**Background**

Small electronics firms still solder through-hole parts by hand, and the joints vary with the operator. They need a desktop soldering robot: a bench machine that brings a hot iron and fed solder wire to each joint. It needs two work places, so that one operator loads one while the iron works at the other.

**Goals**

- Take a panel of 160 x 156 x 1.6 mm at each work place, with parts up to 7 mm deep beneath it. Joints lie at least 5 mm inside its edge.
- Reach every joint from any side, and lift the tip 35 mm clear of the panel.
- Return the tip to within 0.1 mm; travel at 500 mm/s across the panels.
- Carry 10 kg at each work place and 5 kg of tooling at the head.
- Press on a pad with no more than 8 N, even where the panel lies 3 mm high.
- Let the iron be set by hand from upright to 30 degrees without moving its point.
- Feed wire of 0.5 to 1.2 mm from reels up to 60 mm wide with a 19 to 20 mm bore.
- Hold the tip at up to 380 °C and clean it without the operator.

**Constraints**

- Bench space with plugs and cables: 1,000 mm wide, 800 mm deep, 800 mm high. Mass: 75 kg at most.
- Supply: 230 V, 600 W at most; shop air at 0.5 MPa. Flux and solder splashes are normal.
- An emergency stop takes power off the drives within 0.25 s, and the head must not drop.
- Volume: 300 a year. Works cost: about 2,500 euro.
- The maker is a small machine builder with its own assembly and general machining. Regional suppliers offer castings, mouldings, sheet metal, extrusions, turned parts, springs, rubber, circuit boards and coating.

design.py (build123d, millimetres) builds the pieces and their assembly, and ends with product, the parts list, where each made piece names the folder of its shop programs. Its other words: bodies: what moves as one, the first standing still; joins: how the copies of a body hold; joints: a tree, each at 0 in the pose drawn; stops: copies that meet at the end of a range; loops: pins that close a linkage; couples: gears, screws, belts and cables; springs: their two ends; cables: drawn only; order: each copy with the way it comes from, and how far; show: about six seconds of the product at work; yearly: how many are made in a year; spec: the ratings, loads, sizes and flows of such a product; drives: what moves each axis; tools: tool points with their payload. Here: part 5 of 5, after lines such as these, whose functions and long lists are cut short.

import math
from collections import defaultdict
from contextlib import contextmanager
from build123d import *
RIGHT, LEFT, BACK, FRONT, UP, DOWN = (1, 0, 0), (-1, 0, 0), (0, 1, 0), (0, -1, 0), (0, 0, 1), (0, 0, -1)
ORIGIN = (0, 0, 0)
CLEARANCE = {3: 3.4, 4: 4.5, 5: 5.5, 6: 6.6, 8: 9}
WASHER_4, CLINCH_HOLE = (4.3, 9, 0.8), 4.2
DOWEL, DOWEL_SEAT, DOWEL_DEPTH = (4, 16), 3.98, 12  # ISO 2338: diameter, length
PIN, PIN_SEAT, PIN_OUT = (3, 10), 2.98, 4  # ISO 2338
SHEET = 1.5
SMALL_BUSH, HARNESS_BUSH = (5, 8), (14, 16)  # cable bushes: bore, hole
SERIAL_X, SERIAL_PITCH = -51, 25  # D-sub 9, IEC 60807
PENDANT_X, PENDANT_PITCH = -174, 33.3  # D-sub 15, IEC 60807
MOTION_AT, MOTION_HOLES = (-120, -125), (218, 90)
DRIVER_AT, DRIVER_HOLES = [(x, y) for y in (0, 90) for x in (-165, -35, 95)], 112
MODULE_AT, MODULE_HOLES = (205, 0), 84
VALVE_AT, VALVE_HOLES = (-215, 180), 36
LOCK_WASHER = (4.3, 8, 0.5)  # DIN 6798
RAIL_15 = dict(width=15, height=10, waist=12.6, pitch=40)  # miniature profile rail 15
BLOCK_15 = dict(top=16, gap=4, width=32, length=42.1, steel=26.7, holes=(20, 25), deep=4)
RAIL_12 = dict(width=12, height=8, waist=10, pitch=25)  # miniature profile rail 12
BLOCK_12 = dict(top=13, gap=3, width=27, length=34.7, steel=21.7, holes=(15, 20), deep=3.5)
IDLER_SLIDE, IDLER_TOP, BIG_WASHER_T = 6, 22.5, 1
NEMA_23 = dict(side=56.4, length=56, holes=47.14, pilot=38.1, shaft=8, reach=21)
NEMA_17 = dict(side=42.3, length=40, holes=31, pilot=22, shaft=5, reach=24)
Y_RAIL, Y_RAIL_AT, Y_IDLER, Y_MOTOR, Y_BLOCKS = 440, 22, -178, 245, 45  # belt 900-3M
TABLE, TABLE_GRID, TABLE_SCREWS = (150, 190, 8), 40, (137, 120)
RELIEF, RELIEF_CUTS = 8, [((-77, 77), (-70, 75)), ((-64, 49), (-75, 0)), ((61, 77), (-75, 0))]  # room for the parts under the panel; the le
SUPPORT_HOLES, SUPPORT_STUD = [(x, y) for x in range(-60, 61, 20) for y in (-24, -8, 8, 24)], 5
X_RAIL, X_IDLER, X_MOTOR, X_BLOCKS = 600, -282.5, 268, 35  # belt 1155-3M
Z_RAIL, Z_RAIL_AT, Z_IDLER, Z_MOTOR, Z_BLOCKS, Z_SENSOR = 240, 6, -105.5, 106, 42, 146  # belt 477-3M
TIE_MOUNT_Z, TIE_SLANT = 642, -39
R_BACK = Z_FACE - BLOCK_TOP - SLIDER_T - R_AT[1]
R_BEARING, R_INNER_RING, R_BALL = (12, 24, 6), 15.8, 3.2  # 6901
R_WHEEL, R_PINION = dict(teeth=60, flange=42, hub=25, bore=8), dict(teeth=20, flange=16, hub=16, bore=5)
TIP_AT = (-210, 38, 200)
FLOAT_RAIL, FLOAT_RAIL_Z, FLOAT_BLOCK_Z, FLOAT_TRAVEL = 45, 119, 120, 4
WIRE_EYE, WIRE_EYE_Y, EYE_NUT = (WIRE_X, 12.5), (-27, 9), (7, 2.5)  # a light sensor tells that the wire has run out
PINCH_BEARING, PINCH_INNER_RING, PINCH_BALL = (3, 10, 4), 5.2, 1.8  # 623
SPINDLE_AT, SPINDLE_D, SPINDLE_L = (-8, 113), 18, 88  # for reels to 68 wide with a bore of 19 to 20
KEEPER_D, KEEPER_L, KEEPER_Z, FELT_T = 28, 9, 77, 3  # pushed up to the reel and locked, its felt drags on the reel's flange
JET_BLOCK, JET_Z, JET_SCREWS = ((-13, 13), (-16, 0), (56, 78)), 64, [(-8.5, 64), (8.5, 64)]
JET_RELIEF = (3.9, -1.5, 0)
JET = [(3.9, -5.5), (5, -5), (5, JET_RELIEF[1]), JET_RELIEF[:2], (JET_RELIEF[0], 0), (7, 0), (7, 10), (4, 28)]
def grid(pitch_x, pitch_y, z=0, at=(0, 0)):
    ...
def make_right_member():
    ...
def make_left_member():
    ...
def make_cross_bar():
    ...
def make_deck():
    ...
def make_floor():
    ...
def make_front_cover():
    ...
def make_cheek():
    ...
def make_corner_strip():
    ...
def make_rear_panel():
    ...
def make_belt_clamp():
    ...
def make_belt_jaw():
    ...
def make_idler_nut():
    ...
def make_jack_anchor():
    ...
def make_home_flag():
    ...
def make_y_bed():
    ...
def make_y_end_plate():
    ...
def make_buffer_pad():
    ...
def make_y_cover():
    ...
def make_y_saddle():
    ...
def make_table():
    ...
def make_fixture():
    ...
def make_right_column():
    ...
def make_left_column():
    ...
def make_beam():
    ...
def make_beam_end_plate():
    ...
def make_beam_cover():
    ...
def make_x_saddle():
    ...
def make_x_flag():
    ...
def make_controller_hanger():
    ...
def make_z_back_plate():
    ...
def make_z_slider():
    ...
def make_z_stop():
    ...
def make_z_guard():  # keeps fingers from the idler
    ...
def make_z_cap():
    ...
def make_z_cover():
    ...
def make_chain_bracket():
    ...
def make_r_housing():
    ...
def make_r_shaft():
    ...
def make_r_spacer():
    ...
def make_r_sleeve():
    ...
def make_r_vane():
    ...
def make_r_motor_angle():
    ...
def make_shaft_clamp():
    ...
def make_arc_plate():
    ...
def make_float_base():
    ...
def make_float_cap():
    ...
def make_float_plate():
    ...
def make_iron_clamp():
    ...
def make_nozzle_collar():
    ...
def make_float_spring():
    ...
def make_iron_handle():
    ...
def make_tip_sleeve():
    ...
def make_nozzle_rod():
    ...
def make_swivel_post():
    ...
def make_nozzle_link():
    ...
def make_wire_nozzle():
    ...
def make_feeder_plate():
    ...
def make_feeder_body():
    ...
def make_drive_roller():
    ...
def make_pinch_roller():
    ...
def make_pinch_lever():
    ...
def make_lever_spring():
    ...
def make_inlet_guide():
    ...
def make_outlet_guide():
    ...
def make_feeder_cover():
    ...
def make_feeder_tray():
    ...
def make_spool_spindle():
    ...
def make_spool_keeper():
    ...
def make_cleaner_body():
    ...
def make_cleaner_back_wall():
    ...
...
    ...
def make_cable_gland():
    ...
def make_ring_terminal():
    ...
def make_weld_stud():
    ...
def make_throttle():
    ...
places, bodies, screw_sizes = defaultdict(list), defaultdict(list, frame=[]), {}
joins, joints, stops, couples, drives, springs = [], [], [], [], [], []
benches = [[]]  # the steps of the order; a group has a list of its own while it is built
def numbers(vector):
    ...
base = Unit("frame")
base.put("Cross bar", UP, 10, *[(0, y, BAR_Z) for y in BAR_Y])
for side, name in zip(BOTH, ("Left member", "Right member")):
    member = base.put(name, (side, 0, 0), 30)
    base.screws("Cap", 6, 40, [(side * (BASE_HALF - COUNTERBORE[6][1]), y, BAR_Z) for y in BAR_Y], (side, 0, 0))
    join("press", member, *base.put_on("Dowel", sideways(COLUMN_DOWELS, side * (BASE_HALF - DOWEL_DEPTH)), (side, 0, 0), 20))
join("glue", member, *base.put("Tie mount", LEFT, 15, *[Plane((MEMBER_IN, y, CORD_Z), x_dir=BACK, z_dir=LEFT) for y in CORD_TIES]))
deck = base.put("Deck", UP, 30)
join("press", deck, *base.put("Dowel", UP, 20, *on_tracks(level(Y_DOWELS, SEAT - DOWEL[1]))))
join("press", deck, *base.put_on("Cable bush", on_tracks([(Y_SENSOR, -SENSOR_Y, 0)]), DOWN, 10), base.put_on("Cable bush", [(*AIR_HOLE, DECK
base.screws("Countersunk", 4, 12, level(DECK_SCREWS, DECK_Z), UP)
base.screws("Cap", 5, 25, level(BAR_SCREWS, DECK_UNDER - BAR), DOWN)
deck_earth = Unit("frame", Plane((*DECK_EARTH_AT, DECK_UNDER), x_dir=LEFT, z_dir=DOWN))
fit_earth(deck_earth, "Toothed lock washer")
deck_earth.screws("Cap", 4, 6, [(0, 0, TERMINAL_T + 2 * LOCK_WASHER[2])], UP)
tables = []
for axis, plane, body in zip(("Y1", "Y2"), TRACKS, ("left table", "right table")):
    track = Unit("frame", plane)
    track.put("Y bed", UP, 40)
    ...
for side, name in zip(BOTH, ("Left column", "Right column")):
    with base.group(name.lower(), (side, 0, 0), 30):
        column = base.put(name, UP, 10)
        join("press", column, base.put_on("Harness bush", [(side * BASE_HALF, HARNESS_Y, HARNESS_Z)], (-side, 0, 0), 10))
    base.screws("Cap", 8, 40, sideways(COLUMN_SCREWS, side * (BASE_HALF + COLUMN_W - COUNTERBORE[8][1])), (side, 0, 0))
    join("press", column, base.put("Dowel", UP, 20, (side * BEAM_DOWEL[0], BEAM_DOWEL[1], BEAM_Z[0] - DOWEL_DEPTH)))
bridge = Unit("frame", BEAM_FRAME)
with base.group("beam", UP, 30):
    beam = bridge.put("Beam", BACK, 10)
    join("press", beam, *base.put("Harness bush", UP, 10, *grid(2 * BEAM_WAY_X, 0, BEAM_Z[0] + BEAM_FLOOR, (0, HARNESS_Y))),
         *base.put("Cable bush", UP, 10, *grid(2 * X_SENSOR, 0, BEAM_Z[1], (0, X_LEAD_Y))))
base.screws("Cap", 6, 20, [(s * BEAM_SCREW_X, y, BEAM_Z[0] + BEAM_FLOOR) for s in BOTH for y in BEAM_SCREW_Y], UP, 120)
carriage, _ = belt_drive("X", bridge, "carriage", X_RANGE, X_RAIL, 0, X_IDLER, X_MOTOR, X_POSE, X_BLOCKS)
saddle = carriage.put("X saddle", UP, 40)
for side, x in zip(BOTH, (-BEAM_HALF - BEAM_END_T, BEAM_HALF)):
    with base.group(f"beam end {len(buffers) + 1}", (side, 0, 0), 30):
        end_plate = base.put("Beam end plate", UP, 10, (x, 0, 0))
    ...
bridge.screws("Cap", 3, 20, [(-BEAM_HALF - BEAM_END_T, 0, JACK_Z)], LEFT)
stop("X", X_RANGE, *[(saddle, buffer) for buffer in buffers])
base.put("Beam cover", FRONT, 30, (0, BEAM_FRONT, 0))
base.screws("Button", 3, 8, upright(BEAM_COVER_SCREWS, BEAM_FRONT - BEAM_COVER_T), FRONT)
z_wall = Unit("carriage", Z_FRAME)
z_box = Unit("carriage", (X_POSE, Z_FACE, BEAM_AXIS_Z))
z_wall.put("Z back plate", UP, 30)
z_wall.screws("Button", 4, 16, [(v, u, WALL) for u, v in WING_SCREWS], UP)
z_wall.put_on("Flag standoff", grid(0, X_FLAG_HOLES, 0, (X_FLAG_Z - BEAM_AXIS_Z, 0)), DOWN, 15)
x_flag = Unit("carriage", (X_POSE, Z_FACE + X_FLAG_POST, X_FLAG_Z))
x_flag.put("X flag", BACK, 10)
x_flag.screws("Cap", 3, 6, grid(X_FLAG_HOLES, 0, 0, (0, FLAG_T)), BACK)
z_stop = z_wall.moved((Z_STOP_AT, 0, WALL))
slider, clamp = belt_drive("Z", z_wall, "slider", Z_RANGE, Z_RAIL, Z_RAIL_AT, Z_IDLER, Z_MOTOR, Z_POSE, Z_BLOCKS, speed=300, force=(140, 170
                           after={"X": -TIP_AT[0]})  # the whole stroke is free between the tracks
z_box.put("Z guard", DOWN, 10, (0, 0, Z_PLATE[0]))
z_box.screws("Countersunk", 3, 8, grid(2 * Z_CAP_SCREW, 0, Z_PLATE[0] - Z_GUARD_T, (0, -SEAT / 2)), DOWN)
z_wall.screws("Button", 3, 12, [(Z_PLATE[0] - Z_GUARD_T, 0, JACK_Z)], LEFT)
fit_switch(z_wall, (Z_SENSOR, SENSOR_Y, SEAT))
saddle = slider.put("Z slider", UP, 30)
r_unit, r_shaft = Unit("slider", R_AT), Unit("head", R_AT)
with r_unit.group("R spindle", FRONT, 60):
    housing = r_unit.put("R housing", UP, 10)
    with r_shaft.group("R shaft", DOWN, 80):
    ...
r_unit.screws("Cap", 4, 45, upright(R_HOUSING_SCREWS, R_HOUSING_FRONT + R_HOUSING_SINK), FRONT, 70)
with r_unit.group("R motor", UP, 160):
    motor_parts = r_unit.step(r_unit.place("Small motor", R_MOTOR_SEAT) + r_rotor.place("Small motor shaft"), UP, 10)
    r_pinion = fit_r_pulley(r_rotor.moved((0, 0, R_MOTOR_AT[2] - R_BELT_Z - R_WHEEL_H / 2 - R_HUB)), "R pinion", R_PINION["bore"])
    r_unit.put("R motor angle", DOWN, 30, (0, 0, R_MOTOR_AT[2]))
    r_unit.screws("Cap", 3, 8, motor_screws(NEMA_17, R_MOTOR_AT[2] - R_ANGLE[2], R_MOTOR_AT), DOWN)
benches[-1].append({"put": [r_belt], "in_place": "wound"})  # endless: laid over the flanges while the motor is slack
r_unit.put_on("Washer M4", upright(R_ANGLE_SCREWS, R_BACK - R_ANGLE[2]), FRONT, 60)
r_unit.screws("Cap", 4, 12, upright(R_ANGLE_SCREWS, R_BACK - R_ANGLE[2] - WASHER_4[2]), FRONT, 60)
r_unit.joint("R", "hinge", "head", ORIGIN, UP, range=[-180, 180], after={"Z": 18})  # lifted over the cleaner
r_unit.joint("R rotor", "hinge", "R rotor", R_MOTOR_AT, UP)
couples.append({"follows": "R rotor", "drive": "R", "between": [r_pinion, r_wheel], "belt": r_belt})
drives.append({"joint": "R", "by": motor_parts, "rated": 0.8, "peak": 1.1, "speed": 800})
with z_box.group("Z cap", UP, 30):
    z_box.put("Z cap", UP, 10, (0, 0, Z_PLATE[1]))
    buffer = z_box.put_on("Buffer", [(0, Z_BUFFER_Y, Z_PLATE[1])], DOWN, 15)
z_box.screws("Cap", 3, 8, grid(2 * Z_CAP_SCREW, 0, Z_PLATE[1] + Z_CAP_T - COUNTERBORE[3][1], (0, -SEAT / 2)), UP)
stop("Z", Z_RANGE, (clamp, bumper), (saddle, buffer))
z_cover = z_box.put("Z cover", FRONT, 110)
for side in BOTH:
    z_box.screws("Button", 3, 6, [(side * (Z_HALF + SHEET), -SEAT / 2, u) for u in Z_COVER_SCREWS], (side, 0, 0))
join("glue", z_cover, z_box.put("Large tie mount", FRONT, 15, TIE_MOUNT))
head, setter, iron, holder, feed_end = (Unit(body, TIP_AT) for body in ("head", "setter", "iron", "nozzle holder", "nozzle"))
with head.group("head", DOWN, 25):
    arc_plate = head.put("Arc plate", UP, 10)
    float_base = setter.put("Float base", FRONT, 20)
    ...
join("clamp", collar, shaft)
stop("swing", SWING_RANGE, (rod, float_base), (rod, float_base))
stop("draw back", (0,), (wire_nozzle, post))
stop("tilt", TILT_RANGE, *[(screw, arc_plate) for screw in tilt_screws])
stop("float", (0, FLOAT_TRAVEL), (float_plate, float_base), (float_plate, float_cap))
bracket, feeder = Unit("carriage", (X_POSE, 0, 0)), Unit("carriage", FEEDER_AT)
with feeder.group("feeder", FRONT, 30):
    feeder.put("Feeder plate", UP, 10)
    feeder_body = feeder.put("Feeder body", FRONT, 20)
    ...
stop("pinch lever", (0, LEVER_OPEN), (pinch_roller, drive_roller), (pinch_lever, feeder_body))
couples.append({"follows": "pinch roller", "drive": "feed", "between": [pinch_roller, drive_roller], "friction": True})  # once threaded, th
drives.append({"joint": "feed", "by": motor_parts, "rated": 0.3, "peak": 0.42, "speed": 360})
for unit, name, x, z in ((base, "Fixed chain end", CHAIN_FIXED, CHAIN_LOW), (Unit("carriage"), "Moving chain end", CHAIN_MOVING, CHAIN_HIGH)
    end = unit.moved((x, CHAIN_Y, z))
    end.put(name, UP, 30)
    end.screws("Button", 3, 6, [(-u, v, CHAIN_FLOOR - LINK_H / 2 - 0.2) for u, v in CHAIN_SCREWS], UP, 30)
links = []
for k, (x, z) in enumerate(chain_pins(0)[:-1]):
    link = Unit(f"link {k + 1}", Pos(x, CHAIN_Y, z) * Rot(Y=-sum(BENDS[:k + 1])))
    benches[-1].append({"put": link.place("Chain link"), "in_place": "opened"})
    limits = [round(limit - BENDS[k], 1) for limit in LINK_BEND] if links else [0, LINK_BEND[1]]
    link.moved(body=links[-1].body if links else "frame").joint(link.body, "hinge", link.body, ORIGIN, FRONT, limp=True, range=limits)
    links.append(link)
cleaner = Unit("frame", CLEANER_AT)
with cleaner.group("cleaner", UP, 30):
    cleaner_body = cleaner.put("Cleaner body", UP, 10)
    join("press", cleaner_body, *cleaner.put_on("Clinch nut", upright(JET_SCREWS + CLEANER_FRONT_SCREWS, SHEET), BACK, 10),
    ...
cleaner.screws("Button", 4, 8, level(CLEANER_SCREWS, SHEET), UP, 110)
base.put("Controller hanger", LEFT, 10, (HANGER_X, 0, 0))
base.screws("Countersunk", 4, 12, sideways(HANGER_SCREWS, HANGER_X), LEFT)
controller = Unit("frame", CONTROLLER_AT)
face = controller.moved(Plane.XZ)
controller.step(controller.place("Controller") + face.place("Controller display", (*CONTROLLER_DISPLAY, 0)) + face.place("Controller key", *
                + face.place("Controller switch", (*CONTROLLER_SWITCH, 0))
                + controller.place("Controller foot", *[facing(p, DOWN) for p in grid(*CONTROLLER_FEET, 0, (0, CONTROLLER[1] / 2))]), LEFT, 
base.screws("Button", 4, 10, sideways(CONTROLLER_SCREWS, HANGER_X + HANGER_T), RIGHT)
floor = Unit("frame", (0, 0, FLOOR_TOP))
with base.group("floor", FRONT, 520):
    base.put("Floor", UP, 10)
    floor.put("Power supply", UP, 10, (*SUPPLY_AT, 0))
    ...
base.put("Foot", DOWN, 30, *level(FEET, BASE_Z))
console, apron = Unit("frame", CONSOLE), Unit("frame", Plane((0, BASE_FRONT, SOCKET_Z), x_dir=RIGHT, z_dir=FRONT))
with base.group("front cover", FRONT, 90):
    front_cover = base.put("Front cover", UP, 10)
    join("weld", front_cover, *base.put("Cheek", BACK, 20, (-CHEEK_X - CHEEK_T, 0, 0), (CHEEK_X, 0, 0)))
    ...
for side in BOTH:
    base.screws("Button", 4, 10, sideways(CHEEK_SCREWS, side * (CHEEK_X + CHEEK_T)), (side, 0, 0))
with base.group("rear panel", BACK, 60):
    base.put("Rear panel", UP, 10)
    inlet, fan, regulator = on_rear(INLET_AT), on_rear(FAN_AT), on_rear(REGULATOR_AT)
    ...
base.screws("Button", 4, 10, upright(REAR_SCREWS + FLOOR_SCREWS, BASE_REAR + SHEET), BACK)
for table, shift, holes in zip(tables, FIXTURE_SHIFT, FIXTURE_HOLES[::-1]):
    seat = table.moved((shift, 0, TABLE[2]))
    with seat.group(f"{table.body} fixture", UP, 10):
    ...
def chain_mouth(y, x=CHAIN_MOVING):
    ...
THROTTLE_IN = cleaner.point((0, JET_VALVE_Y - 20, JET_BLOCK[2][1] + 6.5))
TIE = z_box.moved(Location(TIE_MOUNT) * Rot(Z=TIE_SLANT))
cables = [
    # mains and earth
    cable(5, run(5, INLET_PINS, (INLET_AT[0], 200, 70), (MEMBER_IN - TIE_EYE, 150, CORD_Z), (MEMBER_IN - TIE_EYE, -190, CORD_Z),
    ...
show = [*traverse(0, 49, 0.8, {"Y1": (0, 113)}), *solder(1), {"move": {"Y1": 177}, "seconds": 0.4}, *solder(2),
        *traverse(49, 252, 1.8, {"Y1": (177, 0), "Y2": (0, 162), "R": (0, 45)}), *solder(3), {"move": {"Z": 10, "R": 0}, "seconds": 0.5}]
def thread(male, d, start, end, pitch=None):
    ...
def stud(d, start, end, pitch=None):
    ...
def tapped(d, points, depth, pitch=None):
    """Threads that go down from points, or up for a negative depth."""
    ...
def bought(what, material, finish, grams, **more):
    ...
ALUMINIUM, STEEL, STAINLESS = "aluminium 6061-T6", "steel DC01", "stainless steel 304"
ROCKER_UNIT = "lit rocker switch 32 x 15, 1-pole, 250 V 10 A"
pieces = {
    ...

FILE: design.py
    "Stop button nut": bought("panel nut M22 x 1.5", "PA6", "black plastic", 1.4, threads=tapped(22, [ORIGIN], -5, 1.5)),
    "Stop guard ring": bought("guard ring 56 for a 22 mm stop button", "ABS", "#eda414 plastic", 9),
    "Mains switch": bought(ROCKER_UNIT, "PA6", "black plastic", 8),
    "Mains rocker": bought(ROCKER_UNIT, "PC", "#e0202c plastic", 1),
    "Serial socket": bought("D-sub socket, 9 poles", STEEL, "black plastic", 7, threads=tapped(3, grid(SERIAL_PITCH, 0, -SHEET), 3)),
    "Pendant socket": bought("D-sub socket, 15 poles", STEEL, "black plastic", 10, threads=tapped(3, grid(PENDANT_PITCH, 0, -SHEET), 3)),
    "Pendant plug": bought("D-sub plug, 15 poles, in its hood", "PVC", "black plastic", 25),
    "Panel support": bought("polyamide hexagon standoff M3 x 8, male and female", "PA6", "white plastic", 0.2,
                            threads=stud(3, 0, -SUPPORT_STUD) + tapped(3, [(0, 0, RELIEF)], 5)),
    "Circuit board panel": bought("panel of circuit boards to be soldered", "FR4", "#1f6a3a plastic", 62, prop=True),
}
pieces["Air jet"]["threads"] = stud(5, JET_RELIEF[1], JET[0][1])
pieces["Jet block"]["threads"] = [thread(False, 5, (0, 0, JET_Z), (0, -7, JET_Z))]


def copies(name, piece):
    return [place * piece for place in places[name]]


if __name__ == "__main__":
    assembly = Compound(children=[
        *copies("Cross bar", make_cross_bar()),  # Cross bar
        *copies("Left member", make_left_member()),  # Left member
        *copies("Right member", make_right_member()),  # Right member
        *copies("Deck", make_deck()),  # Deck
        *copies("Y bed", make_y_bed()),  # Y bed
        *copies("Belt clamp", make_belt_clamp()),  # Belt clamp
        *copies("Belt jaw", make_belt_jaw()),  # Belt jaw
        *copies("Idler nut", make_idler_nut()),  # Idler nut
        *copies("Jack anchor", make_jack_anchor()),  # Jack anchor
        *copies("Y saddle", make_y_saddle()),  # Y saddle
        *copies("Home flag", make_home_flag()),  # Home flag
        *copies("Y end plate", make_y_end_plate()),  # Y end plate
        *copies("Buffer pad", make_buffer_pad()),  # Buffer pad
        *copies("Y cover", make_y_cover()),  # Y cover
        *copies("Table", make_table()),  # Table
        *copies("Left column", make_left_column()),  # Left column
        *copies("Right column", make_right_column()),  # Right column
        *copies("Beam", make_beam()),  # Beam
        *copies("X saddle", make_x_saddle()),  # X saddle
        *copies("Beam end plate", make_beam_end_plate()),  # Beam end plate
        *copies("Beam cover", make_beam_cover()),  # Beam cover
        *copies("Z back plate", make_z_back_plate()),  # Z back plate
        *copies("X flag", make_x_flag()),  # X flag
        *copies("Z stop", make_z_stop()),  # Z stop
        *copies("Z guard", make_z_guard()),  # Z guard
        *copies("Z slider", make_z_slider()),  # Z slider
        *copies("R housing", make_r_housing()),  # R housing
        *copies("R shaft", make_r_shaft()),  # R shaft
        *copies("R spacer", make_r_spacer()),  # R spacer
        *copies("R sleeve", make_r_sleeve()),  # R sleeve
        *copies("R vane", make_r_vane()),  # R vane
        *copies("R motor angle", make_r_motor_angle()),  # R motor angle
        *copies("Z cap", make_z_cap()),  # Z cap
        *copies("Z cover", make_z_cover()),  # Z cover
        *copies("Arc plate", make_arc_plate()),  # Arc plate
        *copies("Shaft clamp", make_shaft_clamp()),  # Shaft clamp
        *copies("Float base", make_float_base()),  # Float base
        *copies("Float plate", make_float_plate()),  # Float plate
        *copies("Iron clamp", make_iron_clamp()),  # Iron clamp
        *copies("Float spring", make_float_spring()),  # Float spring
        *copies("Float cap", make_float_cap()),  # Float cap
        *copies("Iron handle", make_iron_handle()),  # Iron handle
        *copies("Nozzle collar", make_nozzle_collar()),  # Nozzle collar
        *copies("Tip sleeve", make_tip_sleeve()),  # Tip sleeve
        *copies("Nozzle rod", make_nozzle_rod()),  # Nozzle rod
        *copies("Nozzle link", make_nozzle_link()),  # Nozzle link
        *copies("Swivel post", make_swivel_post()),  # Swivel post
        *copies("Wire nozzle", make_wire_nozzle()),  # Wire nozzle
        *copies("Chain bracket", make_chain_bracket()),  # Chain bracket
        *copies("Feeder plate", make_feeder_plate()),  # Feeder plate
        *copies("Feeder body", make_feeder_body()),  # Feeder body
        *copies("Drive roller", make_drive_roller()),  # Drive roller
        *copies("Pinch roller", make_pinch_roller()),  # Pinch roller
        *copies("Pinch lever", make_pinch_lever()),  # Pinch lever
        *copies("Lever spring", make_lever_spring()),  # Lever spring
        *copies("Inlet guide", make_inlet_guide()),  # Inlet guide
        *copies("Outlet guide", make_outlet_guide()),  # Outlet guide
        *copies("Feeder tray", make_feeder_tray()),  # Feeder tray
        *copies("Feeder cover", make_feeder_cover()),  # Feeder cover
        *copies("Spool spindle", make_spool_spindle()),  # Spool spindle
        *copies("Spool keeper", make_spool_keeper()),  # Spool keeper
        *copies("Cleaner body", make_cleaner_body()),  # Cleaner body
        *copies("Cleaner back wall", make_cleaner_back_wall()),  # Cleaner back wall
        *copies("Cleaner mouth wall", make_cleaner_mouth_wall()),  # Cleaner mouth wall
        *copies("Jet block", make_jet_block()),  # Jet block
        *copies("Air jet", make_air_jet()),  # Air jet
        *copies("Controller hanger", make_controller_hanger()),  # Controller hanger
        *copies("Floor", make_floor()),  # Floor
        *copies("Stop board", make_stop_board()),  # Stop board
        *copies("Front cover", make_front_cover()),  # Front cover
        *copies("Cheek", make_cheek()),  # Cheek
        *copies("Corner strip", make_corner_strip()),  # Corner strip
        *copies("Rear panel", make_rear_panel()),  # Rear panel
        *copies("Fixture", make_fixture()),  # Fixture
        *copies("Tie mount", make_tie_mount(20)),  # Tie mount
        *copies("Large tie mount", make_tie_mount(25, TIE_SLANT)),  # Large tie mount
        *copies("Cable bush", make_cable_bush(*SMALL_BUSH)),  # Cable bush
        *copies("Axis motor", make_axis_motor()),  # Axis motor
        *copies("Axis motor shaft", make_motor_shaft(NEMA_23, 19)),  # Axis motor shaft
        *copies("Pulley", make_pulley()),  # Pulley
        *copies("Y rail", make_rail(RAIL_15, Y_RAIL)),  # Y rail
        *copies("Guide block", make_block(RAIL_15, BLOCK_15)),  # Guide block
        *copies("Large washer", make_ring(5.3, 15, BIG_WASHER_T)),  # Large washer
        *copies("Idler core", make_idler_core()),  # Idler core
        *copies("Idler wheel", make_idler_wheel()),  # Idler wheel
        *copies("Y belt", make_belt(BELT_CENTRES["Y"])),  # Y belt
        *copies("Home switch", make_home_switch()),  # Home switch
        *copies("Buffer", make_buffer()),  # Buffer
        *copies("Harness bush", make_cable_bush(*HARNESS_BUSH)),  # Harness bush
        *copies("Dowel", make_dowel(*DOWEL)),  # Dowel
        *copies("Locating pin", make_dowel(*PIN)),  # Locating pin
        *copies("X rail", make_rail(RAIL_15, X_RAIL)),  # X rail
        *copies("X belt", make_belt(BELT_CENTRES["X"])),  # X belt
        *copies("Flag standoff", make_stud_standoff(*STANDOFFS["Flag standoff"])),  # Flag standoff
        *copies("Z motor", make_axis_motor(brake=True)),  # Z motor
        *copies("Z motor shaft", make_motor_shaft(NEMA_23, 19)),  # Z motor shaft
        *copies("Z rail", make_rail(RAIL_15, Z_RAIL)),  # Z rail
        *copies("Z belt", make_belt(BELT_CENTRES["Z"])),  # Z belt
        *copies("R bearing outer ring", make_outer_ring(R_BEARING, R_INNER_RING, R_BALL)),  # R bearing outer ring
        *copies("R bearing inner ring", make_inner_ring(R_BEARING, R_INNER_RING, R_BALL)),  # R bearing inner ring
        *copies("Thin nut M12, thread lock", make_nut(12)),  # Thin nut M12, thread lock
        *copies("Wave washer", make_wave_washer()),  # Wave washer
        *copies("Switch standoff", make_stud_standoff(*STANDOFFS["Switch standoff"])),  # Switch standoff
        *copies("R pulley", make_r_pulley(**R_WHEEL)),  # R pulley
        *copies("R pinion", make_r_pulley(**R_PINION)),  # R pinion
        *copies("R belt", make_r_belt()),  # R belt
        *copies("Small motor", make_small_motor()),  # Small motor
        *copies("Small motor shaft", make_motor_shaft(NEMA_17, 20)),  # Small motor shaft
        *copies("Washer M4", make_ring(*WASHER_4)),  # Washer M4
        *copies("Float rail", make_rail(RAIL_12, FLOAT_RAIL)),  # Float rail
        *copies("Float block", make_block(RAIL_12, BLOCK_12)),  # Float block
        *copies("Heater", make_heater()),  # Heater
        *copies("Heater stem", make_heater_stem()),  # Heater stem
        *copies("Soldering tip", make_soldering_tip()),  # Soldering tip
        *copies("Iron socket", make_iron_socket()),  # Iron socket
        *copies("Iron plug", make_iron_plug()),  # Iron plug
        *copies("Needle", make_needle()),  # Needle
        *copies("Tube fitting", make_tube_fitting()),  # Tube fitting
        *copies("Feeder post", make_feeder_post()),  # Feeder post
        *copies("Toothed lock washer", make_ring(*LOCK_WASHER)),  # Toothed lock washer
        *copies("Pinch bearing outer ring", make_outer_ring(PINCH_BEARING, PINCH_INNER_RING, PINCH_BALL)),  # Pinch bearing outer ring
        *copies("Pinch bearing inner ring", make_inner_ring(PINCH_BEARING, PINCH_INNER_RING, PINCH_BALL)),  # Pinch bearing inner ring
        *copies("Shoulder screw", make_shoulder_screw()),  # Shoulder screw
        *copies("Clinch nut", make_clinch_nut()),  # Clinch nut
        *copies("Hardened clinch nut", make_clinch_nut()),  # Hardened clinch nut
        *copies("Cover standoff", make_stud_standoff(*STANDOFFS["Cover standoff"])),  # Cover standoff
        *copies("Cover knob", make_cover_knob()),  # Cover knob
        *copies("Nut M3", make_nut(3)),  # Nut M3
        *copies("Grommet", make_grommet()),  # Grommet
        *copies("Wire sensor", make_wire_sensor()),  # Wire sensor
        *copies("Sensor nut", make_panel_nut(5, *EYE_NUT)),  # Sensor nut
        *copies("Felt washer", make_ring(SPINDLE_D, KEEPER_D, FELT_T)),  # Felt washer
        *copies("Thumb screw", make_thumb_screw()),  # Thumb screw
        *copies("Fixed chain end", make_chain_end(moving=False)),  # Fixed chain end
        *copies("Moving chain end", make_chain_end(moving=True)),  # Moving chain end
        *copies("Chain link", make_chain_link()),  # Chain link
        *copies("Throttle", make_throttle()),  # Throttle
        *copies("Controller", make_controller()),  # Controller
        *copies("Controller display", make_tile(52, 40, 0.8, 1.5)),  # Controller display
        *copies("Controller key", make_round_key(10, 2)),  # Controller key
        *copies("Controller switch", make_tile(21, 14, 3, 1)),  # Controller switch
        *copies("Controller foot", make_round_key(14, 8)),  # Controller foot
        *copies("Power supply", make_power_supply()),  # Power supply
        *copies("Stepper driver", make_flanged_box(DRIVER, (DRIVER_HOLES, 0), CLEARANCE[4], 8)),  # Stepper driver
        *copies("Motion board", make_flanged_box(MOTION_BOARD, MOTION_HOLES, CLEARANCE[3], 6)),  # Motion board
        *copies("Feeder module", make_flanged_box(MODULE, (MODULE_HOLES, 0), CLEARANCE[3], 6)),  # Feeder module
        *copies("Air valve", make_flanged_box(VALVE, (VALVE_HOLES, 0), CLEARANCE[3], 7)),  # Air valve
        *copies("Board standoff", make_stud_standoff(*STANDOFFS["Board standoff"])),  # Board standoff
        *copies("Earth terminal", make_ring_terminal()),  # Earth terminal
        *copies("Foot", make_foot()),  # Foot
        *copies("Weld stud", make_weld_stud()),  # Weld stud
        *copies("Nut M4", make_nut(4)),  # Nut M4
        *copies("Keypad", make_keypad()),  # Keypad
        *copies("Keypad display", make_tile(30, 12, 0.4, 1)),  # Keypad display
        *copies("Jog key", make_round_key(10, 0.6)),  # Jog key
        *copies("Function key", make_tile(9, 9, 0.6, 2)),  # Function key
        *copies("Push button", make_push_button()),  # Push button
        *copies("Button nut", make_panel_nut(19, 22, 3)),  # Button nut
        *copies("Stop guard ring", make_stop_ring()),  # Stop guard ring
        *copies("Stop button body", make_stop_body()),  # Stop button body
        *copies("Stop button head", make_stop_head()),  # Stop button head
        *copies("Stop button nut", make_panel_nut(22, 27, 5)),  # Stop button nut
        *copies("Mains switch", make_rocker_housing()),  # Mains switch
        *copies("Mains rocker", make_rocker()),  # Mains rocker
        *copies("Serial socket", make_d_sub_socket(SERIAL_PITCH)),  # Serial socket
        *copies("Jack post", make_stud_standoff(*STANDOFFS["Jack post"])),  # Jack post
        *copies("Pendant socket", make_d_sub_socket(PENDANT_PITCH)),  # Pendant socket
        *copies("Pendant plug", make_pendant_plug()),  # Pendant plug
        *copies("Mains inlet", make_mains_inlet()),  # Mains inlet
        *copies("Fan", make_fan()),  # Fan
        *copies("Air regulator", make_regulator()),  # Air regulator
        *copies("Cable gland", make_cable_gland()),  # Cable gland
        *copies("Gland nut", make_panel_nut(12, 17, 5)),  # Gland nut
        *copies("Panel support", make_panel_support()),  # Panel support
        *copies("Circuit board panel", make_board_panel()),  # Circuit board panel
        *copies("Button screw M3x5", make_button_screw(3, 5)),  # Button screw M3x5
        *copies("Button screw M3x6", make_button_screw(3, 6)),  # Button screw M3x6
        *copies("Button screw M3x8", make_button_screw(3, 8)),  # Button screw M3x8
        *copies("Button screw M3x12", make_button_screw(3, 12)),  # Button screw M3x12
        *copies("Button screw M4x8", make_button_screw(4, 8)),  # Button screw M4x8
        *copies("Button screw M4x10", make_button_screw(4, 10)),  # Button screw M4x10
        *copies("Button screw M4x12", make_button_screw(4, 12)),  # Button screw M4x12
        *copies("Button screw M4x16", make_button_screw(4, 16)),  # Button screw M4x16
        *copies("Button screw M4x30", make_button_screw(4, 30)),  # Button screw M4x30
        *copies("Button screw M5x30", make_button_screw(5, 30)),  # Button screw M5x30
        *copies("Cap screw M3x6", make_cap_screw(3, 6)),  # Cap screw M3x6
        *copies("Cap screw M3x8", make_cap_screw(3, 8)),  # Cap screw M3x8
        *copies("Cap screw M3x10", make_cap_screw(3, 10)),  # Cap screw M3x10
        *copies("Cap screw M3x10, thread lock", make_cap_screw(3, 10)),  # Cap screw M3x10, thread lock
        *copies("Cap screw M3x12", make_cap_screw(3, 12)),  # Cap screw M3x12
        *copies("Cap screw M3x20", make_cap_screw(3, 20)),  # Cap screw M3x20
        *copies("Cap screw M4x6", make_cap_screw(4, 6)),  # Cap screw M4x6
        *copies("Cap screw M4x12", make_cap_screw(4, 12)),  # Cap screw M4x12
        *copies("Cap screw M4x14", make_cap_screw(4, 14)),  # Cap screw M4x14
        *copies("Cap screw M4x16", make_cap_screw(4, 16)),  # Cap screw M4x16
        *copies("Cap screw M4x20", make_cap_screw(4, 20)),  # Cap screw M4x20
        *copies("Cap screw M4x45", make_cap_screw(4, 45)),  # Cap screw M4x45
        *copies("Cap screw M5x10", make_cap_screw(5, 10)),  # Cap screw M5x10
        *copies("Cap screw M5x16", make_cap_screw(5, 16)),  # Cap screw M5x16
        *copies("Cap screw M5x20", make_cap_screw(5, 20)),  # Cap screw M5x20
        *copies("Cap screw M5x25", make_cap_screw(5, 25)),  # Cap screw M5x25
        *copies("Cap screw M6x20", make_cap_screw(6, 20)),  # Cap screw M6x20
        *copies("Cap screw M6x40", make_cap_screw(6, 40)),  # Cap screw M6x40
        *copies("Cap screw M8x40", make_cap_screw(8, 40)),  # Cap screw M8x40
        *copies("Countersunk screw M3x8", make_countersunk_screw(3, 8)),  # Countersunk screw M3x8

        *copies("Countersunk screw M4x12", make_countersunk_screw(4, 12)),  # Countersunk screw M4x12
        *copies("Set screw M3x4, thread lock", make_set_screw(3, 4)),  # Set screw M3x4, thread lock
        *copies("Set screw M3x5, thread lock", make_set_screw(3, 5)),  # Set screw M3x5, thread lock
        *copies("Set screw M3x6, thread lock", make_set_screw(3, 6)),  # Set screw M3x6, thread lock
        *copies("Set screw M4x6, thread lock", make_set_screw(4, 6)),  # Set screw M4x6, thread lock
    ])

product = {
    "name": "Desktop soldering robot",
    "yearly": 300,
    "pieces": pieces,
    "bodies": dict(bodies),
    "joins": joins,
    "joints": joints,
    "stops": stops,
    "loops": [{"between": [links[-1].body, "carriage"], "at": chain_mouth(0), "axis": FRONT}],
    "couples": couples,
    "springs": springs,
    "drives": drives,
    "tools": [{"on": "Soldering tip-1", "at": TIP_AT, "payload_kg": 0.5}, {"on": saddle, "at": r_unit.point((0, R_BACK, 0)), "payload_kg": 5},
              *[{"on": f"Table-{k + 1}", "at": table.point((0, 0, TABLE[2])), "payload_kg": 10} for k, table in enumerate(tables)]],
    # Mains, 230 V 2.6 A: inlet with filter and fuse, rocker switch in the live core (the neutral passes its lamp's tab), then the 24 V supply and
    #   the temperature controller (5 and 6 mm cords). Earth: from the inlet to floor, deck, rear panel and front cover, each with a screw or stud of
    #   its own; the frame's screws, on bare seats, carry it on to side members and bridge, and the cords to supply, controller and tip.
    # 24 V, 14.6 A: supply to the stop board (fuse 15 A). Behind a second fuse of 2 A: motion board with feeder module and air valve, 0.45 A;
    #   fan, 0.1 A; stop button.
    # The stop button's first contact feeds the Z brake (0.3 A), whose other end the motion board's brake output switches, and, through a diode and
    #   a capacitor, two relays in series that feed six drivers (9.6 A in all, 4.2 A peak a winding). On a stop the brake's current dies against
    #   17 V and it closes in about 30 ms; the second contact has the motion board ramp the axes down; the relays drop after 100 to 180 ms.
    #   Their coils return through the motion board's enable output, which it gives only after a reset and only while their break contacts, in
    #   series, tell that neither has welded. The drivers' capacitors charge through 2.2 ohm (11 A), which a third relay then bridges.
    # Motors, each from its driver, which has a step and direction cable (that of the feed from the feeder module): Y1, Y2 (2.8 A) under the
    #   deck; X (2.8 A) up the right column; Z (2.8 A, two more cores for the brake), R and feed (1.5 A) up the left column and through the chain.
    # Inputs of the motion board, 24 V: home switches of Y1 and Y2 through the deck, of X up the left column, X limit up the right one,
    #   Z and R through the chain; five buttons, keypad, pendant and serial socket; the relays' check loop; ready and alarm of the temperature
    #   controller. Outputs: brake, enable, air valve, feeder module. The wire sensor is an input of the feeder module.
    # Heater, 36 V 150 W, its thermocouple and the tip's earth: from a plug at the temperature controller through the chain to a plug on the iron.
    # Motors and switches have keyed plugs, the units on the floor plug-in terminals; front cover and floor draw out together by 350 mm, wired.
    "cables": cables,
    "order": benches[0],
    "show": show,
    "spec": {"grams": 65000, "volts": 230, "watts": 600, "hot": {"Heater-1": 400, "Soldering tip-1": 380},
             "flows": [{"of": "air", "bar": 5, "in": numbers(Vector(THROTTLE_IN) + (0, 1, 0)), "out": cleaner.point((0, JET[-1][1] - 1, JET_Z)), "bore": 2}]},
}
